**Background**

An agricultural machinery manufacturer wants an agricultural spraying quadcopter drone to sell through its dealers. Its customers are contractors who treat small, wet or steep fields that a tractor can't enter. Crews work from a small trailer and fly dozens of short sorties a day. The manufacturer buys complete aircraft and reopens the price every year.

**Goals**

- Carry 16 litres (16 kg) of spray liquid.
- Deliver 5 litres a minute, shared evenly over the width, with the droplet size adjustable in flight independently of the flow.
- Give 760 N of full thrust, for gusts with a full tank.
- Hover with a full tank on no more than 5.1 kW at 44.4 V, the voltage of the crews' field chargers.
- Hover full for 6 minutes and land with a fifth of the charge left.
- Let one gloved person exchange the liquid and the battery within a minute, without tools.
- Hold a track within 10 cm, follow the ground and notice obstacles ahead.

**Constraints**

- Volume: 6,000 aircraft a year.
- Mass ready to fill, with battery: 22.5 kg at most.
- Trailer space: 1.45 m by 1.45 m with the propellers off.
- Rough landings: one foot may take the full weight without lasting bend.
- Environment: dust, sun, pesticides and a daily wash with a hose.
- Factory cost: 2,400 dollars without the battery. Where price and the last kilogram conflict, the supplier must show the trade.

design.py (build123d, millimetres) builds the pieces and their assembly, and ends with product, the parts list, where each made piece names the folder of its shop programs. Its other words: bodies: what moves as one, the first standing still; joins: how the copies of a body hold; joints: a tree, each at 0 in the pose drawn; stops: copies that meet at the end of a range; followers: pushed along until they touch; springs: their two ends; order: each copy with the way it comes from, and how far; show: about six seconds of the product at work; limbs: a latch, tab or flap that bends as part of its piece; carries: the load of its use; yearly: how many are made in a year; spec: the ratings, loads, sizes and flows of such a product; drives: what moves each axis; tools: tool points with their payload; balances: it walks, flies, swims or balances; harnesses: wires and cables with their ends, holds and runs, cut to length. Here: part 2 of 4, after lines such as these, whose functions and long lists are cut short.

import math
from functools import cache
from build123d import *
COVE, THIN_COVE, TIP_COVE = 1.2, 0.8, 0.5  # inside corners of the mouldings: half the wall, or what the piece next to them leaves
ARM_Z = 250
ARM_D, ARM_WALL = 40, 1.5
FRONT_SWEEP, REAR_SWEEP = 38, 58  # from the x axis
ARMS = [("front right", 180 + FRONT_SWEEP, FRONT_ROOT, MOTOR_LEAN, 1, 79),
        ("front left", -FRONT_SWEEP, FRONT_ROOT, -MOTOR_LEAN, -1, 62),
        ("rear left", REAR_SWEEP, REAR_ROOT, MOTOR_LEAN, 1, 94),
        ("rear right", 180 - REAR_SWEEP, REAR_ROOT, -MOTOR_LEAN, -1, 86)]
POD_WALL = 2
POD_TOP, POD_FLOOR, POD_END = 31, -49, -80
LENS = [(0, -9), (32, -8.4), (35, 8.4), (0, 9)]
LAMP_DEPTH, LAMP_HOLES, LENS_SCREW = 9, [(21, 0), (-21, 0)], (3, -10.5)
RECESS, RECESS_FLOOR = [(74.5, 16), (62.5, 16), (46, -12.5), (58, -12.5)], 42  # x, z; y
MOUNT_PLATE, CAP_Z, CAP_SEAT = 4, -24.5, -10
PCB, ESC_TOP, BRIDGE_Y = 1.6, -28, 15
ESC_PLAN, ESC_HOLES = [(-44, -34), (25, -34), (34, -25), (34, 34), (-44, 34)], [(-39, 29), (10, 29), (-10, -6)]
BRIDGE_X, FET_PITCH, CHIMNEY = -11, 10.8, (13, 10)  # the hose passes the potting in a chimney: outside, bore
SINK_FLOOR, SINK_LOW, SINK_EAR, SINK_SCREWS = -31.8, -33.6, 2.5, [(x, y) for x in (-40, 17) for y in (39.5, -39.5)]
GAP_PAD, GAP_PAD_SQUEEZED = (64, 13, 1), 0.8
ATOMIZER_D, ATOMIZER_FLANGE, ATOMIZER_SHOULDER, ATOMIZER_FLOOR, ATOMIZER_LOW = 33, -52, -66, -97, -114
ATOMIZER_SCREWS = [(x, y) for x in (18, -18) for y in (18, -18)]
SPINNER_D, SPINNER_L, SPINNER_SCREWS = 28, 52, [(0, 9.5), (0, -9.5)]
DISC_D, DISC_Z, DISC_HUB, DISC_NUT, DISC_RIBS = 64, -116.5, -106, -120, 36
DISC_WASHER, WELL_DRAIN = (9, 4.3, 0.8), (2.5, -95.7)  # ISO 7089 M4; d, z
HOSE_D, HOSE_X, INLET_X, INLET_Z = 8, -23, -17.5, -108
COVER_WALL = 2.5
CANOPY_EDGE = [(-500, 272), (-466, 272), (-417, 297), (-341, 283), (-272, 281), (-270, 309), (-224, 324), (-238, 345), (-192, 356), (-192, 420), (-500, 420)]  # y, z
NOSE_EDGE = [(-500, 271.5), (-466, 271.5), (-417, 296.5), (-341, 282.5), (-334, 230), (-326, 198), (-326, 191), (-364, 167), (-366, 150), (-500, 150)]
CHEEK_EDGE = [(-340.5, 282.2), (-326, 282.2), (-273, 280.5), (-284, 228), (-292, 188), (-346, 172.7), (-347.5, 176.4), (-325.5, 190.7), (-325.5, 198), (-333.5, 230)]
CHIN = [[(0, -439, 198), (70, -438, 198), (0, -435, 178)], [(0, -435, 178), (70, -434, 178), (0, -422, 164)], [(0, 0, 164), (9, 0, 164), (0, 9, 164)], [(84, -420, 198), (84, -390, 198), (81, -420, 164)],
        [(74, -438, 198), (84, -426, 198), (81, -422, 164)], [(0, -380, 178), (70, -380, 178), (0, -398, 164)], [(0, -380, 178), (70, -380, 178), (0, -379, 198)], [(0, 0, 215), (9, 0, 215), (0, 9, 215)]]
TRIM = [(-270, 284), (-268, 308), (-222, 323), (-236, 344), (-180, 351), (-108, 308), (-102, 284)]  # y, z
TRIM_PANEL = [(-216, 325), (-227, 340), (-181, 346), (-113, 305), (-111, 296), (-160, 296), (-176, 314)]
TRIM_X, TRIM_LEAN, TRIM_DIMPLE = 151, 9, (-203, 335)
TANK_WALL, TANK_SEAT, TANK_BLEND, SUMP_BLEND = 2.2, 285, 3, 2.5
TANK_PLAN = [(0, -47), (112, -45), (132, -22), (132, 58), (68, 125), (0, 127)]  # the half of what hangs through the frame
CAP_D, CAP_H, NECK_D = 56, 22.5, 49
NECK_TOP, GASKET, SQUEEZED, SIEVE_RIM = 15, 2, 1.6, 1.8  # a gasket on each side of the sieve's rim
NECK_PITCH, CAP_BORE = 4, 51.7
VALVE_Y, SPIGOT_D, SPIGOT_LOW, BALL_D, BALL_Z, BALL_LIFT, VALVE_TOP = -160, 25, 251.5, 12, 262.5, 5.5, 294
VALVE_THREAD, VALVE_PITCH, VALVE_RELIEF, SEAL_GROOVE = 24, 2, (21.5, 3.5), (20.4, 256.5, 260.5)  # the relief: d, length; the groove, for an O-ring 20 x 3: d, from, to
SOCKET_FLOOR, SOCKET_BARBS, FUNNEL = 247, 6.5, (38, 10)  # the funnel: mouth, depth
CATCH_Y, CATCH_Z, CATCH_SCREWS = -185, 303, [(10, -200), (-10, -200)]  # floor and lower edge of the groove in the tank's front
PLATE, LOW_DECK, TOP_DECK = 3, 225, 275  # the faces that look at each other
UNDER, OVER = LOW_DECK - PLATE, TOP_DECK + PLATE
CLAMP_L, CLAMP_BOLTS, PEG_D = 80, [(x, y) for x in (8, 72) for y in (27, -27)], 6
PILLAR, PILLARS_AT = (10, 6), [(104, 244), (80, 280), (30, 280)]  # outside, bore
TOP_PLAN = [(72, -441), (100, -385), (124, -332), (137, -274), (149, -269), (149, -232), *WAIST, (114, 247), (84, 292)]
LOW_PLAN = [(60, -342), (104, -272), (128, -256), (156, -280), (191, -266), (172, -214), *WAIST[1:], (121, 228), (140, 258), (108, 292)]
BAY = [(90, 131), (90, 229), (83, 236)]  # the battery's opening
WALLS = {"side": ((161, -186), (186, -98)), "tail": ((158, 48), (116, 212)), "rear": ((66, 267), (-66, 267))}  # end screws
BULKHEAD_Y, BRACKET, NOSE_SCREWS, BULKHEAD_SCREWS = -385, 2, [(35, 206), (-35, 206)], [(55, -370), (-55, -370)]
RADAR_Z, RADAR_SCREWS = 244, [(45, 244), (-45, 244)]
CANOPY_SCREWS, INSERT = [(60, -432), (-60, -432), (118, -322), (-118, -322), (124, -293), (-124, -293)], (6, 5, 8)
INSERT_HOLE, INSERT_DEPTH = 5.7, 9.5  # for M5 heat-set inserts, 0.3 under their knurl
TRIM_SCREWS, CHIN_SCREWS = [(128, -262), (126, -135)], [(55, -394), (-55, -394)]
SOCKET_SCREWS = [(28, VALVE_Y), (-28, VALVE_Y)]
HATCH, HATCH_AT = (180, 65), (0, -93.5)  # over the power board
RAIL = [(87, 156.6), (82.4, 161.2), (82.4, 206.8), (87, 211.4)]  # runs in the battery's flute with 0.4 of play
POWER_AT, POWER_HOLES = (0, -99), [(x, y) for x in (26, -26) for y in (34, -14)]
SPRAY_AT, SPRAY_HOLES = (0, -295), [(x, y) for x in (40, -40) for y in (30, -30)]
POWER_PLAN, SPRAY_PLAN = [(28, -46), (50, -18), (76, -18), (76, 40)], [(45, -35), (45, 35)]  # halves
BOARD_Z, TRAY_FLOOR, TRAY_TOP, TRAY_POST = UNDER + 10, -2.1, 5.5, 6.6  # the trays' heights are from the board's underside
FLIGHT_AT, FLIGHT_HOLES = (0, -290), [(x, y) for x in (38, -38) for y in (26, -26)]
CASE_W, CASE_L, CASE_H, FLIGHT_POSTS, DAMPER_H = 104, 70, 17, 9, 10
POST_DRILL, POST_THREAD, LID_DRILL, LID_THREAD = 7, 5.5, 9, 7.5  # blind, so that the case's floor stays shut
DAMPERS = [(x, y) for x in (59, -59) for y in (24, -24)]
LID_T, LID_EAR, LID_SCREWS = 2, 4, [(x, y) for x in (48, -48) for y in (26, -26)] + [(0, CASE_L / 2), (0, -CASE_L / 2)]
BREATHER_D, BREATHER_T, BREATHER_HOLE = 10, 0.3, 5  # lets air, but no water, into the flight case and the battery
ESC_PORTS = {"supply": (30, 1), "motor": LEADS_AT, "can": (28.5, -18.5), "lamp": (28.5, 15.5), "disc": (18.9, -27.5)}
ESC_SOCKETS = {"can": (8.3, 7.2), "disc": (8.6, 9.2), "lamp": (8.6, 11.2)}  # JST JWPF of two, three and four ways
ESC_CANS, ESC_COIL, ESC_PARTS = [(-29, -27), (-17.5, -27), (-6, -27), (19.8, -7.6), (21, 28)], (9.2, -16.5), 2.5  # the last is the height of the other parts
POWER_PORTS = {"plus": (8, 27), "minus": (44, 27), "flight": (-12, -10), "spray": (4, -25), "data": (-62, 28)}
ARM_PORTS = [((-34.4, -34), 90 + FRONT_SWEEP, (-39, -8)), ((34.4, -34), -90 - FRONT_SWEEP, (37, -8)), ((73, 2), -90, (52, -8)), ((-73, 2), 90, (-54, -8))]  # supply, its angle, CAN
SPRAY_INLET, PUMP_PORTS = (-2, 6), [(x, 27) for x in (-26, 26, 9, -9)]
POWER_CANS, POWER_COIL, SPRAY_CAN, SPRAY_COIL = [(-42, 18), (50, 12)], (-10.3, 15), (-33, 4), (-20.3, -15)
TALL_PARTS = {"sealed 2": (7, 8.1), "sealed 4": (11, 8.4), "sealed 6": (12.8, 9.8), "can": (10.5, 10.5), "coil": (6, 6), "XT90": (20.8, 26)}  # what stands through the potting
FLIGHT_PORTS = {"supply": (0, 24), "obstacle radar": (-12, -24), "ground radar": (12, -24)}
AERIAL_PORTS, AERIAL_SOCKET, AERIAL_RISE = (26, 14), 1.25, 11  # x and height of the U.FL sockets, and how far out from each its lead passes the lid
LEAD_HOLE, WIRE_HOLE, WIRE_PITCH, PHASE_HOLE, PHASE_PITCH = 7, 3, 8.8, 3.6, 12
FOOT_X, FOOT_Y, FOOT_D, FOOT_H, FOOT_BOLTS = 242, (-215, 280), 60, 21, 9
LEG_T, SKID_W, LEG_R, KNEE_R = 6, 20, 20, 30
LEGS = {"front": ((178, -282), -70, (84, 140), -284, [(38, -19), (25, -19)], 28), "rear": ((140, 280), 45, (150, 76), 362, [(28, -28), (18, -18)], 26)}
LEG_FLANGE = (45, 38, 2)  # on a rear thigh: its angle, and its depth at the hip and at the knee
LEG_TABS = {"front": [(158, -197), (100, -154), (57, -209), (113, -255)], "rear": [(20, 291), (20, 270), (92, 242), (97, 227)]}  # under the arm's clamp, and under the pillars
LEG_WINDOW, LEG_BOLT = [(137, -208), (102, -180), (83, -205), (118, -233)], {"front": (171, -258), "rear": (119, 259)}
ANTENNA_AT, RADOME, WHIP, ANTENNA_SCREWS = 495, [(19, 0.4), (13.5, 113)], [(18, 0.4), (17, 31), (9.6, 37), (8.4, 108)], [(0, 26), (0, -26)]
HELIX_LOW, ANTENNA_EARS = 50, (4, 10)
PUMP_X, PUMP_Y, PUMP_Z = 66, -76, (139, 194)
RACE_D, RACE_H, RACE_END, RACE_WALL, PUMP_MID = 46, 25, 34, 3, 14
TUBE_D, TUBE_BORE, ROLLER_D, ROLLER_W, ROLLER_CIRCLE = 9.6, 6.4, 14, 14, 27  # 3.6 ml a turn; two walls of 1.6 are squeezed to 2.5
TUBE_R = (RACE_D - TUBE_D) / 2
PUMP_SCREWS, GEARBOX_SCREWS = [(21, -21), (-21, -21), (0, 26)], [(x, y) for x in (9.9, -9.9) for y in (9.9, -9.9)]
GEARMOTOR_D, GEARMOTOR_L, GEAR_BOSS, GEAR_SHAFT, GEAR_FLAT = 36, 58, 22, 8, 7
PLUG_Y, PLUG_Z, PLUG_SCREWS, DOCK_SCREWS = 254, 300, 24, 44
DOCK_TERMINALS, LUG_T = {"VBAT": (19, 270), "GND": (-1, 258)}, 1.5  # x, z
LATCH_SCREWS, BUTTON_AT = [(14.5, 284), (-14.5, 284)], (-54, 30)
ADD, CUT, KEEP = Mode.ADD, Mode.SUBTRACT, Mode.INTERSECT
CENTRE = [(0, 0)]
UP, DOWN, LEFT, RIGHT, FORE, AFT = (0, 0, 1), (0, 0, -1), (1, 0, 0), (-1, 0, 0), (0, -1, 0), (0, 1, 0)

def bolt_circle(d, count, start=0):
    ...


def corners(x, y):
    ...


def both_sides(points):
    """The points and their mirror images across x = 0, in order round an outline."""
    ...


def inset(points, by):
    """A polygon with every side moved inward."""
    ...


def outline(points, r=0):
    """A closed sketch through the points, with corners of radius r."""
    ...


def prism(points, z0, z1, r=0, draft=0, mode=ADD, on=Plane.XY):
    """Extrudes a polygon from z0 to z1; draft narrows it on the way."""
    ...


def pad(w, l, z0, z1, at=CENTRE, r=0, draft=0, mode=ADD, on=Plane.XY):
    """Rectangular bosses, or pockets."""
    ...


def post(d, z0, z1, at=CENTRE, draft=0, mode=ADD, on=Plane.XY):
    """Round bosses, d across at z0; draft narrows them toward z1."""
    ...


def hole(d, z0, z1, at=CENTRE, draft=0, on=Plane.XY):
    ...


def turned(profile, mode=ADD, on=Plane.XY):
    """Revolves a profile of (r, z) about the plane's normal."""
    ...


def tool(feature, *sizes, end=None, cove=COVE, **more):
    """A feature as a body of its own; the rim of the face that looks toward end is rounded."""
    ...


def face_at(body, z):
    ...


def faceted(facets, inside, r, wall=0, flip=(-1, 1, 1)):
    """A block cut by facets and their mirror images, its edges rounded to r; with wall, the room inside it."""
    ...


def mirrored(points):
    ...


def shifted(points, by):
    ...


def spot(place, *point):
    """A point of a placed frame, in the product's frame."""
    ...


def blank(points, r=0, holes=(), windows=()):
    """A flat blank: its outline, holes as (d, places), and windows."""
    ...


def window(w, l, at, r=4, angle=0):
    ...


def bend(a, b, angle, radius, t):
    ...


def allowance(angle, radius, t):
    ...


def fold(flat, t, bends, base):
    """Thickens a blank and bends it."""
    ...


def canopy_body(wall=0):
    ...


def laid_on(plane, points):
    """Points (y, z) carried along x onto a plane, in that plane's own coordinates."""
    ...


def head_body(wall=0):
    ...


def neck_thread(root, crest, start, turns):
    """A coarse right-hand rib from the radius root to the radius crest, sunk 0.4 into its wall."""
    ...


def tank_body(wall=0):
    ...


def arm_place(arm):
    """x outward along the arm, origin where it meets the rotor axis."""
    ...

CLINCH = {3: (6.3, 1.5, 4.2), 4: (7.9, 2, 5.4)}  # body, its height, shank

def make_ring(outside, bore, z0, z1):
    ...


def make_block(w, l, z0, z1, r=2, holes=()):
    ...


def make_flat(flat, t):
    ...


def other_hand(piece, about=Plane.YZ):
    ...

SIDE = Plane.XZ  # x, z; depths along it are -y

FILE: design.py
def make_lens(cast=False):
    """In the frame of the pod's end: x across, z outward."""
    lug = RECESS_FLOOR - POD_WALL
    with BuildPart() as lens:
        prism(both_sides(LENS), -3, 0.5, draft=2)
        prism(both_sides([(34, -10), (lug, -1), (lug, 7), (36, 10)]), -3, -5, draft=1)
        prism(inset(both_sides(LENS), 2), -5, -1.5, draft=2, mode=CUT)
        pad(6.5, 6, -4, -14, mirrored([(lug - 3.3, LENS_SCREW[0])]), draft=0.5)
        post(5, -1, -LAMP_DEPTH, LAMP_HOLES, 1)
        hole(1.8, -LAMP_DEPTH, -2.5, LAMP_HOLES, 0.5)
        if not cast:
            for s in (1, -1):
                hole(2.3, s * lug, s * (lug - 8), [LENS_SCREW], on=Plane.YZ)
    return lens.part


def make_lamp_board():
    return make_block(50, 12, 0, PCB, 1, [(2.4, LAMP_HOLES)])


def make_speed_controller():
    phases, supply = shifted([(k * PHASE_PITCH, 0) for k in (-1, 0, 1)], ESC_PORTS["motor"]), shifted([(0, k * WIRE_PITCH / 2) for k in (-1, 1)], ESC_PORTS["supply"])
    return make_flat(blank(ESC_PLAN, 3, [(3.2, ESC_HOLES), (CHIMNEY[0] + 1, [(HOSE_X, 0)]), (PHASE_HOLE, phases), (WIRE_HOLE, supply)]), PCB)


def make_thermal_pad():
    return make_block(*GAP_PAD[:2], 0, GAP_PAD[2], 1)


@cache
def make_controller_sink(cast=False):
    """A finned tray in which the speed controller is potted."""
    under, chimney = ESC_TOP - PCB, [(HOSE_X, 0)]
    with BuildPart() as sink:
        prism(inset(ESC_PLAN, -2.5), CAP_Z, SINK_LOW, 5, 2)
        chamfer(sink.faces().sort_by(Axis.Z)[0].edges(), 1.2)
        pad(8, 8, CAP_Z, CAP_Z - SINK_EAR, [(x, y - math.copysign(0.5, y)) for x, y in SINK_SCREWS], 1, 3)
        prism(inset(ESC_PLAN, -0.9), CAP_Z, SINK_FLOOR, 3.4, 3, CUT)
        pad(GAP_PAD[0] + 0.4, GAP_PAD[1] + 0.4, SINK_FLOOR, under - GAP_PAD_SQUEEZED, [(BRIDGE_X, BRIDGE_Y)], 1, 4)
        post(6.6, SINK_FLOOR, under, ESC_HOLES, 4)
        post(7, SINK_LOW, SINK_LOW - 4.5, ESC_HOLES, 3)
        post(CHIMNEY[0] + 0.6, SINK_FLOOR, CAP_Z, chimney, 3)
        pad(60, 2.4, SINK_LOW, SINK_LOW - 8, [(-4, 9 + 5.5 * k) for k in range(4)], draft=3)
        pad(34, 2.4, SINK_LOW, SINK_LOW - 8, [(-21, -14.5 - 5.5 * k) for k in range(3)], draft=3)
        hole(CHIMNEY[1] + 0.6, SINK_LOW, CAP_Z, chimney, 3)
        hole(3.6, CAP_Z, CAP_Z - SINK_EAR, SINK_SCREWS, 4)
        if not cast:
            hole(3, under, under - 5.4, ESC_HOLES)
            hole(2.5, under, under - 6.6, ESC_HOLES)
    return sink.part


def make_potting(plan, tray, z0, z1, posts):
    """Fills a tray over its board, round the posts (d, places); what runs under the board isn't drawn"""
    with BuildPart() as potting:
        prism(plan, z0, z1, 3)
        add(tray, mode=CUT)
        hole(posts[0], z0, z1, posts[1])
    return potting.part


def make_controller_potting():
    """The capacitors, the coil and the plugs reach through it; what runs between the lower parts isn't drawn"""
    top = CAP_Z - 0.3
    with BuildPart() as potting:
        add(make_potting(inset(ESC_PLAN, -1.2), make_controller_sink(), ESC_TOP, top, (CHIMNEY[0] - 1, [(HOSE_X, 0)])))
        prism(inset(ESC_PLAN, 0.6), ESC_TOP, ESC_TOP + ESC_PARTS, 2.4, mode=CUT)
        hole(10.4, ESC_TOP, top, ESC_CANS)
        pad(6.8, 6.4, ESC_TOP, top, [ESC_COIL], mode=CUT)
        for name, size in ESC_SOCKETS.items():
            pad(*size, ESC_TOP, top, [ESC_PORTS[name]], mode=CUT)
    return potting.part


# ---------------------------------------------------------------- atomizer

def make_atomizer_housing(cast=False):
    under = ATOMIZER_FLOOR - 3
    with BuildPart() as housing:
        pad(60, 46, ATOMIZER_FLANGE, POD_FLOOR + 1, [(-2, 0)], 6, 2)
        prism([(0, POD_FLOOR), (50, POD_FLOOR + 1), (0, POD_FLOOR + 9), (-50, POD_FLOOR + 1)], -40, 40, mode=CUT, on=Plane.YZ)  # bedded on the pod
        pad(55, 20, ATOMIZER_FLANGE, ATOMIZER_SHOULDER, [(-3.5, 0)], 6, 2)
        post(ATOMIZER_D + 0.6, ATOMIZER_FLANGE, ATOMIZER_LOW, draft=0.6)
        fillet(face_at(housing, ATOMIZER_FLANGE).inner_wires().edges(), THIN_COVE)
        pad(5, 10, ATOMIZER_SHOULDER, ATOMIZER_LOW, [(INLET_X + 2.15, 0)], draft=0.5)  # land for the elbow
        add(tool(pad, 51, 16, POD_FLOOR + 1, ATOMIZER_SHOULDER + 2, [(-3.5, 0)], 4, 2, end=DOWN, cove=THIN_COVE), mode=CUT)
        with BuildSketch(Plane.XZ):  # the motor's well; its corner is a round groove, so that the motor sits flat
            rim, land = (SPINNER_D / 2 + 0.1, ATOMIZER_FLOOR), (SPINNER_D / 2 + 0.1 - 2 * THIN_COVE, ATOMIZER_FLOOR)
            with BuildLine():
                Polyline(rim, (SPINNER_D / 2 + 0.75, POD_FLOOR + 1), (0, POD_FLOOR + 1), (0, ATOMIZER_FLOOR), land)
                ThreePointArc(land, (land[0] + THIN_COVE, ATOMIZER_FLOOR - THIN_COVE), rim)
            make_face()
        revolve(axis=Axis.Z, mode=CUT)
        hole(HOSE_D, ATOMIZER_SHOULDER + 2, ATOMIZER_SHOULDER, [(HOSE_X, 0)])
        add(tool(post, 28.2, ATOMIZER_LOW, under, draft=1, end=UP, cove=THIN_COVE), mode=CUT)  # the feed chamber, open to the disc
        pad(3, 9, under, ATOMIZER_LOW, [(-13, 0)], draft=0.5)
        hole(3, ATOMIZER_SHOULDER + 2, ATOMIZER_SHOULDER, [(19, 0)])  # drains the pod
        hole(9, ATOMIZER_FLOOR, ATOMIZER_FLOOR - 2)  # lip seal 5 x 9 x 2
        hole(5.5, ATOMIZER_FLOOR, under)
        hole(3.4, ATOMIZER_FLOOR, under, SPINNER_SCREWS)
        hole(3.3, POD_FLOOR + 1, ATOMIZER_FLANGE, ATOMIZER_SCREWS)
        if not cast:
            hole(5, INLET_X - 1, -10, [(0, INLET_Z)], on=Plane.YZ)
            hole(WELL_DRAIN[0], INLET_X - 1, -12, [(0, WELL_DRAIN[1])], on=Plane.YZ)
    return housing.part


def make_disc_motor():
    with BuildPart() as motor:
        post(SPINNER_D, ATOMIZER_FLOOR, ATOMIZER_FLOOR + SPINNER_L)
        hole(5.06, ATOMIZER_FLOOR, ATOMIZER_FLOOR + 34)
        hole(3, ATOMIZER_FLOOR, ATOMIZER_FLOOR + 6, SPINNER_SCREWS)
    return motor.part


def make_lip_seal():
    with BuildPart() as seal:
        turned([(4.6, 0), (4.6, -2), (3.8, -2), (3.7, -0.8), (2.9, -1.8), (2.4, -1.5), (3, 0)])
    return seal.part


def make_disc_shaft():
    with BuildPart() as shaft:
        post(5, ATOMIZER_FLOOR + 33.9, DISC_HUB)
        post(4, DISC_HUB, DISC_NUT - 4)
        pad(2, 5, DISC_HUB, DISC_NUT - 4, [(2.6, 0)], mode=CUT)
    return shaft.part


def make_disc():
    r, low, top = DISC_D / 2, DISC_NUT + DISC_WASHER[2], DISC_HUB - DISC_WASHER[2]
    with BuildPart() as disc:
        turned([(0, low), (7, low), (12, DISC_Z - 2), (r - 0.1, DISC_Z - 1.6), (r, DISC_Z), (6.5, DISC_Z), (4.8, DISC_Z + 2), (4.6, top), (0, top)])
        with BuildSketch(Plane.XY.offset(DISC_Z)):  # the grooves between these ribs part the liquid into threads
            with PolarLocations(r - 8, DISC_RIBS):
                Rectangle(15, 1.2)
        extrude(amount=1.2)
        with BuildSketch(Plane.XY.offset(low)):
            Circle(2.02)
            with Locations((2.62, 0)):
                Rectangle(2, 5, mode=CUT)
        extrude(amount=top - low, mode=CUT)
        hole(4.3, low, top - 7.5, draft=1)
    return disc.part


TAIL = [(2.7, 0), (2.7, 6.5), (3.1, 6.5), (2.4, 10)]  # r, z of a barbed tail for a hose of 5 bore, with a land for its ear clip
ELBOW_TOP = INLET_Z + 4 + TAIL[-1][1]


def make_elbow():
    with BuildPart() as elbow:
        post(8, INLET_Z - 4, INLET_Z + 4, [(HOSE_X, 0)])
        turned([(0, 0), *TAIL, (0, TAIL[-1][1])], on=Plane((HOSE_X, 0, INLET_Z + 4)))
        post(7, HOSE_X, INLET_X - 0.02, [(0, INLET_Z)], on=Plane.YZ)
        post(5, HOSE_X, INLET_X + 6, [(0, INLET_Z)], on=Plane.YZ)
        hole(3.5, INLET_Z - 2, ELBOW_TOP, [(HOSE_X, 0)])
        hole(3, HOSE_X, INLET_X + 6, [(0, INLET_Z)], on=Plane.YZ)
    return elbow.part


# ---------------------------------------------------------------- antennas

def antenna_room(profile, wall=2):
    steps, (tip, top) = [(r - wall, z - wall / 2) for r, z in profile[1:-1]], profile[-1]
    return antenna_body([(profile[0][0] - wall, 0), *steps, (tip - wall, top - wall)], TIP_COVE)


def antenna_body(profile, tip_r):
    with BuildPart(mode=Mode.PRIVATE) as body:
        turned([(0, profile[0][1]), *profile, (0, profile[-1][1])])
        if steps := body.edges().filter_by(GeomType.CIRCLE).sort_by(Axis.Z)[1:-1]:
            fillet(steps, COVE)
        fillet(body.edges().sort_by(Axis.Z)[-1], tip_r)
    return body.part


def antenna_shell(profile, ear, screw_hole):
    """A cover that ends in half of the clamp round the arm."""
    low = profile[0][1]
    with BuildPart() as shell:
        post(ARM_D + 6, -9, 9, on=Plane.YZ)
        pad(15, 60, low, 30, draft=1, mode=KEEP)
        add(antenna_body(profile, 2))
        post(8.5, low, ear, ANTENNA_SCREWS, 1)
        hole(ARM_D, -30, 30, on=Plane.YZ)
        add(antenna_room(profile), mode=CUT)
        hole(screw_hole, low, ear, ANTENNA_SCREWS, 0.5)
    return shell.part


def make_radome():
    return antenna_shell(RADOME, ANTENNA_EARS[0], 3.2)


def make_whip_cover():
    return antenna_shell(WHIP, ANTENNA_EARS[1], 2.4)


# ---------------------------------------------------------------- frame

def clamp_place(arm):
    return arm_place(arm) * Pos(-arm[2], 0, 0)


def leg_place(which, side=1):
    (x, y), heading = LEGS[which][:2]
    return Pos(x * side, y, UNDER - LEG_T) * Rot(0, 0, heading if side > 0 else 180 - heading)


def wall_screws(which):
    (ax, ay), (bx, by) = WALLS[which]
    return [(ax + (bx - ax) * f, ay + (by - ay) * f) for f in ((0, 0.25, 0.75, 1) if which == "tail" else (0, 1))]


def wall_place(which, side=1):
    (ax, ay), (bx, by) = WALLS[which]
    return Pos((ax + bx) / 2 * side, (ay + by) / 2, ARM_Z) * Rot(0, 0, math.degrees(math.atan2((by - ay) * side, bx - ax)))


ARM_BOLTS = [tuple(spot(clamp_place(arm), *at, 0)[:2]) for arm in ARMS for at in CLAMP_BOLTS]
LEG_BOLTS, PILLARS = mirrored(list(LEG_BOLT.values())), mirrored(PILLARS_AT)
TAIL_SCREWS = wall_screws("tail")
PLAIN_WALL_SCREWS = [*mirrored(wall_screws("side")), *wall_screws("rear")]
HOLDER_SCREWS = TAIL_SCREWS[1::2]
PUMP_BRACKET_SCREWS, HOSE_HOLES = mirrored([(46, -103)]), mirrored([(47, -169)])
STANDOFFS = [*shifted(POWER_HOLES, POWER_AT), *shifted(SPRAY_HOLES, SPRAY_AT)]
WELL = inset(both_sides(TANK_PLAN[1:-1]), -3.5)
BAY_PLAN = both_sides(BAY)
OPENING = both_sides([*inset(WELL, -3)[:3], (BAY[0][0] + 3, 108.5), *inset(BAY_PLAN, -3)[1:3]])


def plate_blank(plan, holes, windows):
    shared = [(5.5, ARM_BOLTS + PILLARS), (4.5, PLAIN_WALL_SCREWS + mirrored(TAIL_SCREWS))]
    return blank(both_sides(plan), 6, shared + holes, [outline(OPENING, 4), *windows])


def top_plate_blank():
    holes = [(5.5, CANOPY_SCREWS), (4.5, BULKHEAD_SCREWS + mirrored([(DOCK_SCREWS, PLUG_Y)])), (CLINCH[4][2], mirrored(TRIM_SCREWS) + CATCH_SCREWS + LATCH_SCREWS), (3.4, shifted(DAMPERS, FLIGHT_AT) + SOCKET_SCREWS), (FUNNEL[0], [(0, VALVE_Y)])]
    holes.append((8, shifted(SPRAY_HOLES, SPRAY_AT)))  # for the driver; the power board comes out through the hatch
    return plate_blank(TOP_PLAN, holes, [window(88, 22, (0, -222), 4), window(70, 30, (0, -352), 10), window(66, 20, (0, PLUG_Y)), window(*HATCH, HATCH_AT, 8)])


def bottom_plate_blank():
    holes = [(5.5, LEG_BOLTS), (4.2, STANDOFFS), (CLINCH[4][2], PUMP_BRACKET_SCREWS), (38, [(0, VALVE_Y)]), (20, HOSE_HOLES), (12, [(x, PLUG_Y) for x, _ in DOCK_TERMINALS.values()])]
    return plate_blank(LOW_PLAN, holes, [window(60, 26, (0, -222), 10), *[window(54, 18, (138 * s, -126), 8, REAR_SWEEP * s) for s in (1, -1)]])


def make_top_plate():
    return make_flat(top_plate_blank(), PLATE)


def make_bottom_plate():
    return make_flat(bottom_plate_blank(), PLATE)


def make_hatch():
    """A rubber lid that snaps into the deck."""
    w, l = HATCH
    with BuildPart() as hatch:
        pad(w + 6, l + 6, 0, 2, r=11, draft=20)
        pad(w, l, 0, -PLATE, r=8)
        pad(w + 1.4, l + 1.4, -PLATE, -PLATE - 1.8, r=8.7, draft=30)
        pad(w - 4, l - 4, -PLATE - 1.8, 0, r=6, draft=3, mode=CUT)
        pad(8, 16, 0, 2, [(w / 2 + 5, 0)], 2, 20)  # to pull it by
    return hatch.part


def make_grommet():
    with BuildPart() as grommet:
        turned([(8, -2.5), (9.6, -2.5), (10.9, -0.5), (10.9, 0), (10, 0), (10, PLATE), (12.5, PLATE), (12, PLATE + 2), (8.5, PLATE + 2), (7.5, PLATE), (7.5, 0)])
    return grommet.part


def make_wall(which):
    """A shear web between the plates, with a boss for each pair of screws."""
    length, half = math.dist(*WALLS[which]), TOP_DECK - ARM_Z
    bosses = [(math.dist(WALLS[which][0], p) - length / 2, 0) for p in wall_screws(which)]
    with BuildPart() as wall:
        pad(length + 22, 3, 0, half, [(0, -3.5)], draft=0.6)
        post(9, 0, half, bosses, 0.6)
        hole(3.5, half, 0, bosses, 0.5)
        mirror(about=Plane.XY)
    return wall.part


def make_side_wall():
    return make_wall("side")


def make_tail_wall():
    return make_wall("tail")


def make_rear_wall():
    return make_wall("rear")


def make_pillar():
    return make_ring(*PILLAR, LOW_DECK, TOP_DECK)  # three pass a rear leg's load to both plates


def rail_to(x):
    return [(x, RAIL[0][1]), *RAIL, (x, RAIL[-1][1])]


def make_well():
    """Guides the tank and the battery through the frame, and keeps the leads off them."""
    half = OVER - ARM_Z
    with BuildPart() as well:
        for plan, r in ((WELL, 12), (BAY_PLAN, 4)):
            prism(inset(plan, -2.9), 0, half, r, 0.6)
        pad(2.4, 6, 0, half - PLATE, mirrored([(80, WELL[0][1] - 4), (60, BAY[-1][1] + 4)]), draft=0.6)  # ribs, shut in by the plates
        pad(6, 2.4, 0, half - PLATE, mirrored([(WELL[1][0] + 4, 10)]), draft=0.6)
        for plan, r in ((WELL, 10), (BAY_PLAN, 2)):
            prism(inset(plan, -0.3), half, 0, r, 0.6, CUT)
        for side in (1, -1):
            rail = [(x * side, y) for x, y in rail_to(BAY[0][0] + 2.2)]
            prism(rail, 0, half, 1, 0.6)
            prism(inset(rail, 2.2), half, 0, 1, 0.6, CUT)
        diagonal = tuple(Vector(WELL[2]) * 0.6 + Vector(WELL[3]) * 0.4)[:2]
        post(5.4, 0, half - 2, mirrored([(95, WELL[0][1]), (WELL[1][0], -5), (WELL[1][0], 45), diagonal]), 5)  # tapered ribs, which guide the tank within 0.8
        pad(132, 12, half, 0, [(0, BAY[0][1])], draft=0.6, mode=CUT)
        mirror(about=Plane.XY)
    return well.part


def gusset_flat(side=1):
    """x runs back along the tail wall; the flange lies under the plate and the web hangs from it."""
    length, half = math.dist(*WALLS["tail"]), allowance(90, PLATE + 1, PLATE) / 2
    line, ends = 10 + half, (-10, length + 7)
    points = [(ends[0], -7), (ends[1], -7), (ends[1], line + half + 8), (-70, line + half + 32), (-70, line + half + 2), (ends[0], line + half + 2)]
    holes = [(math.dist(TAIL_SCREWS[0], p), 0) for p in TAIL_SCREWS]
    return blank([(x, y * side) for x, y in points], 0, [(4.5, holes)]), PLATE, [bend((ends[0], line * side), (ends[1], line * side), -90, PLATE + 1, PLATE)], (20, 0)


def gusset_place(side):
    (ax, ay), (bx, by) = WALLS["tail"]
    return Pos(ax * side, ay, UNDER - PLATE) * Rot(0, 0, math.degrees(math.atan2(by - ay, (bx - ax) * side)))


def make_folded(flat):
    with BuildPart() as piece:
        fold(*flat)
    return piece.part


def make_left_gusset():
    return make_folded(gusset_flat())


def make_right_gusset():
    return other_hand(make_left_gusset(), Plane.XZ)


# ---------------------------------------------------------------- landing gear

def leg_flat(which, side=1):
    """A cranked leaf spring that tapers with its load: a tab under the frame, a thigh, a shin, and a toe that lies along the skid."""
    _, heading, knee, heel_y, widths, heel_w = LEGS[which]
    local = lambda x, y: tuple(spot(leg_place(which).inverse(), x, y, 0)[:2])
    foot_y = FOOT_Y[which == "rear"]
    joints = [(0, UNDER - LEG_T / 2), knee, (local(FOOT_X, heel_y)[0], (FOOT_H - LEG_T) / 2)]
    slopes = [0, *[round(math.degrees(math.atan2(a[1] - b[1], b[0] - a[0])), 3) for a, b in zip(joints, joints[1:])], 180]
    turns, radii = [b - a for a, b in zip(slopes, slopes[1:])], (LEG_R, KNEE_R, LEG_R)
    setback = [(r + LEG_T / 2) * math.tan(math.radians(a / 2)) for a, r in zip(turns, radii)]
    zones, x = [], -setback[0]
    for k in range(3):
        zones.append((x, x + allowance(turns[k], radii[k], LEG_T)))
        x = zones[k][1] + (math.dist(joints[k], joints[k + 1]) - setback[k] - setback[k + 1] if k < 2 else 0)
    on_toe = lambda y: Vector(x + joints[2][0] - setback[2] - local(FOOT_X, y)[0], local(FOOT_X, y)[1])
    toward = (on_toe(foot_y) - on_toe(heel_y)).normalized()
    across, tip, instep = Vector(-toward.Y, toward.X) * SKID_W / 2, on_toe(foot_y) + toward * (FOOT_BOLTS + 8), on_toe(foot_y) - toward * FOOT_D / 2
    ankle, ankle_w = on_toe(heel_y).Y + setback[2] * toward.Y / toward.X, heel_w / 2 / toward.X
    spans = [*widths, (ankle + ankle_w, ankle - ankle_w)]
    edges = [[*[(u, span[i]) for zone, span in zip(zones, spans) for u in (zone[0] - 1, zone[1] + 1)], *[tuple(p + across * s)[:2] for p in (instep, tip)]] for i, s in enumerate((1, -1))]
    bends = [bend((sum(zone) / 2, span[1] * side), (sum(zone) / 2, span[0] * side), -turn, r, LEG_T) for zone, span, turn, r in zip(zones, spans, turns, radii)]
    if which == "rear":  # with deep thighs
        angle, deep, shallow = LEG_FLANGE
        a, b, wrap = Vector(edges[1][1]), Vector(edges[1][2]), allowance(angle, LEG_R, LEG_T)
        down = (b - a).normalized()
        a, b, out = a + down * 6, b - down * 6, Vector(down.Y, -down.X)
        wing = [a, a + out * (wrap + 1), a + out * (wrap + deep - 4) - down * deep, a + out * (wrap + deep) - down * deep, b + out * (wrap + shallow), b]
        edges[1][2:2] = [(p.X, p.Y) for p in wing]
        bends.append(bend(*[(p.X, p.Y * side) for p in (a + out * wrap / 2, b + out * wrap / 2)], -angle, LEG_R, LEG_T))
    handed = lambda points: [(u, v * side) for u, v in points]
    on_tab = lambda points: handed([local(*p) for p in points])
    holes = [(5.5, on_tab([LEG_BOLT[which]])), (4.5, handed([tuple(on_toe(foot_y + s))[:2] for s in (FOOT_BOLTS, -FOOT_BOLTS)]))]
    holes += [(5.5, on_tab(ARM_BOLTS[4:8]))] if which == "front" else [(5.5, on_tab(PILLARS_AT)), (10, on_tab(WALLS["rear"][:1]))]
    flat = blank(handed(edges[0] + edges[1][::-1]) + on_tab(LEG_TABS[which][::-1]), 0, holes, [outline(on_tab(LEG_WINDOW), 6)] * (which == "front"))
    return flat, LEG_T, bends[::-1], (zones[0][0] - 4, 0)


@cache
def make_front_left_leg():
    return make_folded(leg_flat("front"))


@cache
def make_rear_left_leg():
    return make_folded(leg_flat("rear"))


def make_front_right_leg():
    return other_hand(make_front_left_leg(), Plane.XZ)


def make_rear_right_leg():
    return other_hand(make_rear_left_leg(), Plane.XZ)


SKID_ENDS = (FOOT_Y[0] - FOOT_BOLTS - 8, FOOT_Y[1] + FOOT_BOLTS + 8)
SKID_HOLES = [(0, y + s) for y in FOOT_Y for s in (FOOT_BOLTS, -FOOT_BOLTS)]


def make_skid():
    with BuildPart() as skid:
        pad(SKID_W, SKID_ENDS[1] - SKID_ENDS[0], 0, LEG_T, [(0, sum(SKID_ENDS) / 2)])
        hole(4, 0, LEG_T, SKID_HOLES)
    return skid.part


def make_foot_half():
    """One is bonded under the leg's toe and one on the skid; the lap's screws pass through and clamp metal to metal."""
    r, high, bolts = FOOT_D / 2, FOOT_H / 2, [(0, FOOT_BOLTS), (0, -FOOT_BOLTS)]
    with BuildPart() as foot:
        with BuildSketch(Plane.XZ):
            with BuildLine():
                Polyline((15, high), (0, high), (0, 0), (r, 0), (r - 0.2, 2))
                RadiusArc((r - 0.2, 2), (15, high), -22)
            make_face()
        revolve(axis=Axis.Z)
        pad(SKID_W + 0.4, 60, 0, LEG_T, [(0, 30 - FOOT_BOLTS - 8.5)], mode=CUT)
        hole(8, 0, high, bolts)
    return foot.part


# ---------------------------------------------------------------- head

def keep_between(edge, x0=-200):
    prism(edge, x0, 200, mode=KEEP, on=Plane.YZ)


@cache
def canopy_skin():
    with BuildPart() as groove:  # round the flap at the front
        prism(both_sides([(70, -480), (68, -452)]), 265, 320, 5)
        prism(both_sides([(68, -490), (66, -454)]), 265, 320, 3, mode=CUT)
        add(canopy_body(0.8), mode=CUT)
    with BuildPart() as skin:
        add(canopy_body())
        add(groove.part, mode=CUT)
    return skin.part


@cache
def canopy_room():
    with BuildPart() as bosses:
        post(9.6, OVER, 360, CANOPY_SCREWS, -0.5)
        hole(INSERT_HOLE, OVER, OVER + INSERT_DEPTH, CANOPY_SCREWS)
        hole(INSERT_HOLE, OVER + INSERT_DEPTH, 360, CANOPY_SCREWS, 0.5)
    with BuildPart() as room:
        add(canopy_body(COVER_WALL))
        add(bosses.part, mode=CUT)
    return room.part


def canopy_extent():
    with BuildPart() as extent:
        prism(CANOPY_EDGE, -200, 200, on=Plane.YZ)
        post(12, OVER, 295, CANOPY_SCREWS)
    return extent.part


def make_canopy():
    with BuildPart() as canopy:
        add(canopy_skin())
        add(canopy_extent(), mode=KEEP)
        add(canopy_room(), mode=CUT)
    return canopy.part


NOSE_SEAT, BELLY_Z, CHIN_LEAD, CHIN_HOLE = -431, 187, (0, -395), 14


@cache
def nose_room():
    with BuildPart() as room:
        add(head_body(COVER_WALL))
        hole(13.5, 445, -NOSE_SEAT - 2.5, NOSE_SCREWS, 0.5, SIDE)
        hole(10, 445, -BULKHEAD_Y, NOSE_SCREWS, 0.5, SIDE)
        fillet(room.edges(Select.NEW), COVE)
        post(5.3, -BULKHEAD_Y, -NOSE_SEAT, NOSE_SCREWS, 0.5, on=SIDE)
    return room.part


def make_nose(cast=False):
    with BuildPart() as nose:
        add(head_body())
        keep_between(NOSE_EDGE)
        add(nose_room(), mode=CUT)
        add([tool(post, 9, 445, -NOSE_SEAT, [at], 1, on=SIDE, end=AFT, cove=TIP_COVE) for at in NOSE_SCREWS], mode=CUT)
        if not cast:
            hole(3.4, 175, 192, CHIN_SCREWS)
            hole(CHIN_HOLE, 175, 192, [CHIN_LEAD])
    return nose.part

CHEEK_TAB = 3


@cache
def cheek_room():
    with BuildPart() as room:
        add(head_body(COVER_WALL))
        prism([(-329, TOP_DECK + 0.25), (-284, TOP_DECK + 0.25), (-284, TOP_DECK - CHEEK_TAB - 0.3), (-329, TOP_DECK - CHEEK_TAB - 0.3)], 160, 108, draft=0.5, mode=CUT, on=Plane.YZ)  # tab
        fillet(room.edges(Select.NEW).sort_by(SortBy.LENGTH)[-2:], COVE)
    return room.part


@cache
def make_left_cheek(cast=False):
    with BuildPart() as cheek:
        add(head_body())
        keep_between(CHEEK_EDGE, 107)
        add(cheek_room(), mode=CUT)
        if not cast:
            hole(5.5, TOP_DECK - 5, OVER, CANOPY_SCREWS[2::2])
    return cheek.part


def make_right_cheek(cast=False):
    return other_hand(make_left_cheek(cast))


CHIN_INSIDE, CHIN_FLOOR, CHIN_TOP = (0, -410, 185), 166, 198


@cache
def chin_room():
    with BuildPart() as room:
        add(faceted(CHIN, CHIN_INSIDE, 4, 2))
        hole(7, 160, 200, CHIN_SCREWS, 0.5)
        post(2.4, 190, 173, CHIN_SCREWS, 0.5)
    return room.part


def make_chin():
    with BuildPart() as chin:
        add(faceted(CHIN, CHIN_INSIDE, 4))
        split(bisect_by=Plane.XY.offset(CHIN_TOP), keep=Keep.BOTTOM)
        add(chin_room(), mode=CUT)
        add(head_body(), mode=CUT)
    return chin.part


TRIM_FACE = Plane((TRIM_X, 0, OVER), (0, 1, 0), (math.cos(math.radians(TRIM_LEAN)), 0, math.sin(math.radians(TRIM_LEAN))))
TRIM_DEPTH = 6


@cache
def trim_body(wall=0):
    with BuildPart() as body:
        prism(inset(laid_on(TRIM_FACE, TRIM), wall), -TRIM_DEPTH - wall / 5, -wall, 2, 14, on=TRIM_FACE)
        prism(inset(laid_on(TRIM_FACE, TRIM_PANEL), wall), -wall, 3 - wall, 2, 25, on=TRIM_FACE)
    return body.part


@cache
def make_left_trim(cast=False):
    with BuildPart() as trim:
        add(trim_body())
        for x, y in TRIM_SCREWS:  # feet
            pad(12, 2.7, TRIM_X - 3, x - 6, [(y, OVER + 1.35)], draft=0.55, on=Plane.YZ)
            pad(11, 6, TRIM_X - 3, TRIM_X - 6.5, [(y, OVER + 4)], draft=1, on=Plane.YZ)
        add(trim_body(2), mode=CUT)
        hole(4.5, 3, 2.3, laid_on(TRIM_FACE, [TRIM_DIMPLE]), 25, TRIM_FACE)
        if not cast:
            hole(4.5, OVER, OVER + 3, TRIM_SCREWS)
    return trim.part


def make_right_trim(cast=False):
    return other_hand(make_left_trim(cast))


BULKHEAD = Plane((0, BULKHEAD_Y + BRACKET, 0), (1, 0, 0), (0, -1, 0)).location


def bulkhead_flat():
    """Hangs from the deck, and carries the obstacle radar and the nose."""
    start, wrap = TOP_DECK - 2 * BRACKET, allowance(90, BRACKET, BRACKET)
    on_flange = lambda y: start + wrap + y - BULKHEAD_Y - 2 * BRACKET
    holes = [(CLINCH[4][2], NOSE_SCREWS + [(x, on_flange(y)) for x, y in BULKHEAD_SCREWS]), (4.5, RADAR_SCREWS), (20, [(0, RADAR_Z)])]
    points = both_sides([(20, 218), (26, 198), (50, 198), (68, 226), (68, on_flange(-362))])
    return blank(points, 3, holes), BRACKET, [bend((-68, start + wrap / 2), (68, start + wrap / 2), -90, BRACKET, BRACKET)], (0, 226)


def make_bulkhead():
    return make_folded(bulkhead_flat())


def make_obstacle_radar():
    with BuildPart() as radar:
        pad(110, 54, -BULKHEAD_Y, 26 - BULKHEAD_Y, [(0, RADAR_Z)], 8, 4, on=SIDE)
        hole(4, -BULKHEAD_Y, 8 - BULKHEAD_Y, RADAR_SCREWS, on=SIDE)
    return radar.part


def make_flight_case(cast=False):
    with BuildPart() as case:
        pad(CASE_W, CASE_L, 0, CASE_H, r=5, draft=1.5)
        pad(16, 12, 0, 3, [(x - math.copysign(2, x), y) for x, y in DAMPERS], 4, 3)
        pad(CASE_W - 4.4, CASE_L - 4.4, CASE_H, 2, r=3, draft=2.5, mode=CUT)
        post(7, 1, FLIGHT_POSTS, FLIGHT_HOLES, 3)
        post(7.6, 0, CASE_H, LID_SCREWS, 2.5)
        pad(20, 8, 0, 2, [(0, CASE_L / 2)], 2, 1.5)  # takes the gate
        hole(3.8, 3, 0, DAMPERS, 4)
        if not cast:
            hole(3, FLIGHT_POSTS, FLIGHT_POSTS - POST_THREAD, FLIGHT_HOLES)
            hole(2.5, FLIGHT_POSTS, FLIGHT_POSTS - POST_DRILL, FLIGHT_HOLES)
            hole(3, CASE_H, CASE_H - LID_THREAD, LID_SCREWS)
            hole(2.5, CASE_H, CASE_H - LID_DRILL, LID_SCREWS)
    return case.part


def make_damper():
    with BuildPart() as damper:
        post(10, 0, DAMPER_H)
        post(3, 0, -8)
        hole(3, DAMPER_H, DAMPER_H - 4)
    return damper.part


def flight_cover_blank(plug, aerial):
    """With a window of size plug at each socket, a hole of size aerial for each aerial's lead, and one through which the barometer breathes."""
    aerials = mirrored([(x + AERIAL_RISE, FLIGHT_PORTS["supply"][1]) for x in AERIAL_PORTS])
    x, y = CASE_W / 2 + 1, CASE_L / 2 + 1
    quarter = [(LID_EAR, y + LID_EAR), (2 * LID_EAR, y), (x, y)]
    holes = [(3.4, LID_SCREWS), (aerial, aerials), (BREATHER_HOLE, CENTRE)]
    return blank(both_sides([(u, -v) for u, v in quarter] + quarter[::-1]), 5, holes, [window(*plug, at, 2) for at in FLIGHT_PORTS.values()])


def flight_lid_blank():
    return flight_cover_blank((14, 11.5), 5)


def flight_gasket_blank():
    return flight_cover_blank((10.4, 7.2), 1)


def make_flight_gasket():
    return make_flat(flight_gasket_blank(), GASKET)  # self-adhesive, under the lid; seals the case's rim, and grips the sockets and the aerials' leads


def make_flight_lid():
    return make_flat(flight_lid_blank(), LID_T)


def make_flight_board():
    return make_block(85, 61, 0, PCB, 2, [(3.2, FLIGHT_HOLES)])


def make_spray_board():
    return make_flat(blank(both_sides(SPRAY_PLAN), 2, [(TRAY_POST + 0.2, SPRAY_HOLES)]), PCB)


def make_power_board():
    return make_flat(blank(both_sides(POWER_PLAN), 2, [(TRAY_POST + 0.2, POWER_HOLES), (LEAD_HOLE, [POWER_PORTS["plus"], POWER_PORTS["minus"]])]), PCB)


def tray_mouths(ports, mode=ADD):
    """Where an XT90 passes the tray's wall."""
    for at, angle, _ in ports:
        pad(21.4, 16, TRAY_TOP, PCB, draft=1, mode=mode, on=Plane(Pos(*at) * Rot(0, 0, angle)))


def make_tray(plan, holes, ports=()):
    """Holds a board in its potting; the screws stand above that, on posts."""
    low = TRAY_FLOOR - 1.6
    with BuildPart() as tray:
        add(tool(prism, inset(both_sides(plan), -2.2), TRAY_TOP, low, 3, 1, end=DOWN, cove=3 * THIN_COVE))
        add(tool(prism, inset(both_sides(plan), -0.6), TRAY_TOP, TRAY_FLOOR, 2, 1, end=DOWN, cove=THIN_COVE), mode=CUT)
        post(8, TRAY_FLOOR, 0, holes, 1)
        fillet(face_at(tray, TRAY_FLOOR).inner_wires().edges(), TIP_COVE)
        post(TRAY_POST, 0, TRAY_TOP, holes, 0.6)
        hole(4.6, low, 0, holes, 0.6)
        hole(3.4, 0, TRAY_TOP, holes, 0.5)
        tray_mouths(ports, CUT)
    return tray.part


def make_power_tray():
    return make_tray(POWER_PLAN, POWER_HOLES, ARM_PORTS)


def make_spray_tray():
    return make_tray(SPRAY_PLAN, SPRAY_HOLES)


def make_tray_potting(plan, holes, tall, ports=()):
    """The plugs, the capacitors and the coil reach through it; the low parts lie bedded in it."""
    with BuildPart() as potting:
        add(make_potting(inset(both_sides(plan), -1.2), make_tray(plan, holes), PCB, TRAY_TOP - 0.3, (TRAY_POST - 1, holes)))
        for body, places in tall.items():
            pad(*TALL_PARTS[body], PCB, TRAY_TOP, places, mode=CUT)
        for at, angle, _ in ports:
            pad(*TALL_PARTS["XT90"], PCB, TRAY_TOP, mode=CUT, on=Plane(Pos(*at) * Rot(0, 0, angle)))
    return potting.part


def make_power_potting():
    plugs = {"sealed 2": [POWER_PORTS["data"], *[port[2] for port in ARM_PORTS]], "sealed 4": [POWER_PORTS["flight"]], "sealed 6": [POWER_PORTS["spray"]]}
    return make_tray_potting(POWER_PLAN, POWER_HOLES, {**plugs, "can": POWER_CANS, "coil": [POWER_COIL]}, ARM_PORTS)


def make_spray_potting():
    return make_tray_potting(SPRAY_PLAN, SPRAY_HOLES, {"sealed 6": [SPRAY_INLET, *PUMP_PORTS], "can": [SPRAY_CAN], "coil": [SPRAY_COIL]})


# ---------------------------------------------------------------- pumps

PUMP_FRONT = PUMP_Y - RACE_END - 6
PUMP_BRACKET = Plane((0, PUMP_FRONT + BRACKET, 0), (1, 0, 0), (0, -1, 0)).location
PUMPS = [Plane((PUMP_X * s, PUMP_Y, PUMP_Z[k]), (0, 0, s), (s, 0, 0)).location for s, k in ((-1, 0), (1, 0), (1, 1), (-1, 1))]  # in the order of the arms


def pump_bracket_flat():
    """A channel open to the rear: a pair of pumps hangs in each cheek, and the motors lie behind its web."""
    wrap, web, top, low = allowance(90, BRACKET, BRACKET), PUMP_X - 2 * BRACKET, UNDER - 2 * BRACKET, PUMP_Z[0] - 28
    on_cheek = lambda y: web + wrap + y - PUMP_FRONT - 2 * BRACKET
    on_flange = lambda y: top + wrap + y - PUMP_FRONT - 2 * BRACKET
    points = both_sides([(on_cheek(PUMP_Y + 27), low), (on_cheek(PUMP_Y + 27), UNDER - 0.5), (web - 0.5, UNDER - 0.5), (web - 0.5, top - 2), (web - 3, top - 2), (web - 3, on_flange(-96))])
    holes = [(GEARMOTOR_D + 1, mirrored([(on_cheek(PUMP_Y), z) for z in PUMP_Z])), (CLINCH[3][2], mirrored([(on_cheek(PUMP_Y - y), z + x) for z in PUMP_Z for x, y in PUMP_SCREWS])),
             (4.5, [(x, on_flange(y)) for x, y in PUMP_BRACKET_SCREWS])]
    bends = [*[bend((s * (web + wrap / 2), low), (s * (web + wrap / 2), UNDER - 0.5), -90, BRACKET, BRACKET) for s in (1, -1)], bend((3 - web, top + wrap / 2), (web - 3, top + wrap / 2), -90, BRACKET, BRACKET)]
    return blank(points, 0, holes, [window(76, 22, (0, 198), 8)]), BRACKET, bends, (0, 150)


def make_pump_bracket():
    return make_folded(pump_bracket_flat())


def horseshoe(grow, z0, z1, draft=0, mode=ADD):
    """The outline of the race, round behind and square toward the ports."""
    faces = []
    for z, g in ((z0, grow), (z1, grow - abs(z1 - z0) * math.tan(math.radians(draft)))):
        r, end = RACE_D / 2 + g, RACE_END - RACE_WALL + g
        with BuildSketch(Plane.XY.offset(z), mode=Mode.PRIVATE) as sketch:
            with BuildLine():
                FilletPolyline((r, 0), (r, end), (-r, end), (-r, 0), radius=max(0.5 + grow, 1))
                ThreePointArc((-r, 0), (0, -r), (r, 0))
            make_face()
        faces.append(sketch.sketch.face())
    loft(faces, ruled=True, mode=mode)


PORTS = mirrored([(TUBE_R, PUMP_MID)])


def make_pump_race():
    with BuildPart() as race:
        horseshoe(RACE_WALL + 0.3, 0, RACE_H, 0.6)
        post(8.5, 0, RACE_H, PUMP_SCREWS[:2], 0.6)
        fillet([edge for edge in race.edges(Select.NEW) if edge.bounding_box().size.Z > 1], COVE)
        add(tool(horseshoe, 0.15, RACE_H, RACE_WALL, 0.7, end=DOWN, cove=THIN_COVE), mode=CUT)
        post(7.5, 1, RACE_H, PUMP_SCREWS[2:], 0.6)
        hole(3.8, RACE_H, 0, PUMP_SCREWS, 0.5)
        hole(GEAR_BOSS + 0.15, 0, RACE_WALL)
        hole(3.4, 0, RACE_WALL, GEARBOX_SCREWS)
        hole(6.72, RACE_WALL, RACE_WALL - 1.7, GEARBOX_SCREWS, 45)
        hole(7, -RACE_END - 1, RACE_WALL - RACE_END + 1, PORTS, on=SIDE)
        pad(7.4, 6, RACE_H, PUMP_MID, mirrored([(TUBE_R, RACE_END - 1.5)]), draft=1, mode=CUT)
    return race.part


def make_pump_cover():
    top = RACE_H + 2.5
    with BuildPart() as cover:
        horseshoe(RACE_WALL, RACE_H, top, 3)
        post(8, RACE_H, top, PUMP_SCREWS[:2], 3)
        pad(2, 34, top, top + 1.5, [(x, 0) for x in (-12, -4, 4, 12)], draft=3)
        pad(6.9, 2.6, RACE_H, PUMP_MID + 3.5, mirrored([(TUBE_R, RACE_END - 1.5)]), draft=1)  # these hold the unions down
        hole(3.4, RACE_H, top, PUMP_SCREWS)
    return cover.part


ROLLERS = bolt_circle(ROLLER_CIRCLE, 3, 90)


def make_rotor_half():
    """Two of these carry the rollers' pins between them."""
    with BuildPart() as half:
        post(36, 10, ROLLER_W / 2 + 0.25, draft=1)
        post(12.3, 8, 0, draft=0.6)
        hole(3.92, 5, 10, ROLLERS)  # the race and the cover shut the pins in
        hole(GEAR_SHAFT + 0.6, 10, 6, draft=2)
        with BuildSketch():  # seat for the motor's D shaft
            Circle(GEAR_SHAFT / 2 - 0.04)
            with Locations((0, GEAR_FLAT)):
                Rectangle(GEAR_SHAFT, GEAR_SHAFT, mode=CUT)
        extrude(amount=10, mode=CUT)
    return half.part


def make_roller():
    with BuildPart() as roller:
        turned([(2.1, 0), (ROLLER_D / 2, 0), (ROLLER_D / 2 - 0.07, ROLLER_W / 2), (5.4, ROLLER_W / 2), (5.2, 1.2), (3.8, 1.2), (3.6, ROLLER_W / 2), (2.1, ROLLER_W / 2)])
        mirror(about=Plane.XY)
    return roller.part


def make_pump_tube():
    end = RACE_END - RACE_WALL - 2
    with BuildPart() as tube:
        with BuildLine(Plane.XY.offset(PUMP_MID)) as path:
            Line((TUBE_R, end), (TUBE_R, 0))
            ThreePointArc((TUBE_R, 0), (0, -TUBE_R), (-TUBE_R, 0))
            Line((-TUBE_R, 0), (-TUBE_R, end))
        with BuildSketch(Plane(path.line @ 0, z_dir=path.line % 0)):
            Circle(TUBE_D / 2)
            Circle(TUBE_BORE / 2, mode=CUT)
        sweep(path=path.line)
    return tube.part


UNION = [(3, -12), (3.8, -8.5), (3.35, -8.5), (3.35, -3.2), (4.3, -3.2), (4.3, -1.7), (3.45, -1.7), (3.45, 1.7), (4.3, 1.7), (4.3, 3.2),
         (2.7, 3.2), (2.7, 8), (3.1, 8), (2.4, 11)]  # r, z, with a barb at each end
UNION_BORE = 3.6


def make_union():
    with BuildPart() as union:
        turned([(UNION_BORE / 2, UNION[0][1]), *UNION, (UNION_BORE / 2, UNION[-1][1])])
    return union.part


def make_gear_motor():
    with BuildPart() as motor:
        post(GEARMOTOR_D, 0, -GEARMOTOR_L)
        post(GEAR_BOSS, 0, 2.5)
        hole(GEAR_SHAFT + 0.06, 2.5, -15)
        hole(3, 0, -7, GEARBOX_SCREWS)
    return motor.part


def make_gear_shaft():
    with BuildPart() as shaft:
        post(GEAR_SHAFT, -14.9, 20)
        pad(GEAR_SHAFT, GEAR_SHAFT, 5, 20, [(0, GEAR_FLAT)], mode=CUT)
    return shaft.part


# ---------------------------------------------------------------- tank

SIEVE_Z, TANK_UNDER, PORT_D = NECK_TOP + SQUEEZED, TANK_SEAT + 1, 30


def make_tank(cast=False):
    with BuildPart() as tank:
        add(tank_body())
        add(tank_body(TANK_WALL), mode=CUT)
        if not cast:
            hole(PORT_D, TANK_UNDER - 1, TANK_UNDER + 5, [(0, VALVE_Y)])
    return tank.part


def make_tank_pad(d, high):
    with BuildPart() as rest:
        turned([(0, 0), (d / 2, 0), (0.42 * d, -high), (0, -high)])
    return rest.part


def make_leaf(foot, screws, cast, *profiles):
    """A moulded spring on the deck. foot: from y, to y, width; profiles: points (y, z) and their width."""
    with BuildPart() as leaf:
        for points, width in ([[(foot[0], OVER), (foot[1], OVER), (foot[1], OVER + 3), (foot[0], OVER + 3)], foot[2]], *profiles):
            prism(points, 0, width / 2, 0.4, 0.55, on=Plane.YZ)
        mirror(about=Plane.YZ)
        if not cast:
            hole(4.5, OVER, OVER + 3, screws)
    return leaf.part


def make_tank_catch(cast=False):
    """Clicks into the tank's groove, and lets go at about 45 N."""
    root = OVER - CATCH_Z
    finger = [(-7.5, root), (-4, root), (-4, -3.5), (-0.5, 0), (-0.5, 1.3), (-7, 14), (-8.8, 13), (-2.6, 0.8), (-6, -2.7), (-6, root + 4.5), (-7.5, root + 2.5)]
    return make_leaf((CATCH_Y - 22, CATCH_Y - 5, 36), CATCH_SCREWS, cast, (shifted(finger, (CATCH_Y, CATCH_Z)), 24))


def make_tank_cap():
    with BuildPart() as cap:
        post(CAP_D - 1, 1.5, CAP_H, draft=1)
        fillet(cap.edges().sort_by(Axis.Z)[-1], 2)
        post(4, 1.5, CAP_H - 3, bolt_circle(CAP_D - 2.5, 18), 2)
        hole(CAP_BORE, 0, CAP_H - 2.5, draft=1)
        add(neck_thread(CAP_BORE / 2, NECK_D / 2 + 0.3, 3, 1.5))
        hole(6, 0, CAP_H)
    return cap.part


def make_cap_gasket():
    return make_ring(CAP_BORE - 0.3, NECK_D - 11, 0, GASKET)


def make_neck_gasket():
    return make_ring(NECK_D, NECK_D - 6.8, 0, GASKET)  # stretched onto the sieve


def make_vent():
    with BuildPart() as vent:
        turned([(2, CAP_H - 4), (5, CAP_H - 4), (5, CAP_H - 2.5), (3.02, CAP_H - 2.5), (3.02, CAP_H), (3.3, CAP_H), (2.7, CAP_H + 1.2), (2, CAP_H + 1.2)])
    return vent.part


def make_filler_sieve():
    with BuildPart() as sieve:
        turned([(0, -35), (18, -35), (21.4, SIEVE_Z), (24.3, SIEVE_Z), (24.2, SIEVE_Z + SIEVE_RIM), (22.4, SIEVE_Z + SIEVE_RIM), (20, SIEVE_Z + 0.8), (16.6, -33.5), (0, -33.5)])
        for x in range(-12, 13, 3):
            pad(1.2, 2 * math.sqrt(15 ** 2 - x ** 2), -36, -33, [(x, 0)], mode=CUT)
    return sieve.part


SEAT_Z, BUSH_LOW = SPIGOT_LOW + 1, TANK_UNDER - 2.5
VALVE_FLANGE = BUSH_LOW - SQUEEZED


def make_outlet_bush(cast=False):
    """Spin-welded into the tank; the valve screws out of it, and the dip hose and its strainer follow."""
    with BuildPart() as bush:
        post(PORT_D + 8, BUSH_LOW, TANK_UNDER, draft=1)
        post(PORT_D, TANK_UNDER, VALVE_TOP, draft=0.6)
        hole(VALVE_THREAD - 2.5 * cast, BUSH_LOW, VALVE_TOP, draft=0.6 * cast)
    return bush.part


def make_valve_gasket():
    return make_ring(31, VALVE_THREAD, 0, GASKET)


def make_valve_body(cast=False):
    r, neck, (groove, low, high) = SPIGOT_D / 2, VALVE_THREAD / 2, SEAL_GROOVE
    with BuildPart() as body:
        turned([(0, SPIGOT_LOW), (r - 2, SPIGOT_LOW), (r - 0.25, SPIGOT_LOW + 3), (r, VALVE_FLANGE - 3), (neck + 0.3 * cast, VALVE_FLANGE), (neck + 0.15 * cast, VALVE_TOP), (0, VALVE_TOP)])
        prism(bolt_circle(36, 6), VALVE_FLANGE, VALVE_FLANGE - 3, 2, 1)
        turned([(0, SPIGOT_LOW), (4, SPIGOT_LOW), (4, SEAT_Z), (8, SEAT_Z + 4), (8.6, VALVE_TOP), (0, VALVE_TOP)], CUT)
        if not cast:
            add([make_ring(SPIGOT_D + 1, groove, low, high), make_ring(SPIGOT_D, VALVE_RELIEF[0], VALVE_FLANGE, VALVE_FLANGE + VALVE_RELIEF[1])], mode=CUT)
    return body.part


def make_valve_cap():
    with BuildPart() as cap:
        turned([(3.6, 0), (5.1, 0), (5.3, -2), (8.3, -2), (8.5, 0), (10.5, 0), (10.4, 2), (4.8, 2), (4.8, 8), (5.3, 8), (4.3, 12), (3.4, 12)], on=Plane.XY.offset(VALVE_TOP))
    return cap.part


SPRING_D, SPRING_WIRE, SPRING_LOW = 9.6, 0.8, BALL_Z + 4.5


def make_valve_spring():
    return make_ring(SPRING_D, SPRING_D - 2 * SPRING_WIRE, 0, VALVE_TOP - SPRING_LOW)


def make_ball():
    with BuildPart() as ball:
        Sphere(BALL_D / 2)
    return ball.part


SOCKET_LOW, SOCKET_EAR, TAIL_HEX = SOCKET_FLOOR - 7, TOP_DECK - DAMPER_H - 3, 3


def socket_room():
    """r, z of the funnel and the bore, with the pin that lifts the ball."""
    r, top, tip = SPIGOT_D / 2, TOP_DECK - 0.5, BALL_Z - BALL_D / 2
    return [(0, tip), (1.5, tip), (2, SOCKET_FLOOR), (r, SOCKET_FLOOR), (r + 0.16, top - FUNNEL[1]), (FUNNEL[0] / 2, top), (0, top)]


def make_tank_socket(cast=False):
    """Floats on two dampers, so that it follows the tank's spigot; lifts the ball, and parts the liquid among the four pumps."""
    r, mouth, top, ears, barbs = SPIGOT_D / 2, FUNNEL[0] / 2, TOP_DECK - 0.5, shifted(SOCKET_SCREWS, (0, -VALVE_Y)), corners(SOCKET_BARBS, SOCKET_BARBS)
    with BuildPart() as socket:
        turned([(0, SOCKET_FLOOR - 2.5), (r + 2.3, SOCKET_FLOOR - 2.5), (r + 2.6, top - FUNNEL[1] - 0.7), (mouth + 0.3, top - 4), (mouth + 1.3, top - 4), (mouth + 1.6, SOCKET_EAR), (mouth + 3.7, SOCKET_EAR), (mouth + 3.3, top), (0, top)])
        pad(12, 11, SOCKET_EAR, SOCKET_EAR + 3, [(x - math.copysign(1, x), y) for x, y in ears], 1, 1)
        post(10.5, SOCKET_FLOOR, SOCKET_LOW, barbs, 1)
        turned(socket_room(), CUT)
        hole(4.4 if cast else 6, SOCKET_FLOOR, SOCKET_LOW, barbs, 0.5 * cast)
        hole(3.4, SOCKET_EAR, SOCKET_EAR + 3, ears)
    return socket.part


def make_hose_tail():
    with BuildPart() as tail:
        post(6, 0, -6.5)
        prism(bolt_circle(9.2, 6), 0, TAIL_HEX)
        turned([(0, 0), *TAIL, (0, TAIL[-1][1])], on=Plane.XY.offset(TAIL_HEX))
        hole(UNION_BORE, -6.5, TAIL_HEX + TAIL[-1][1])
    return tail.part
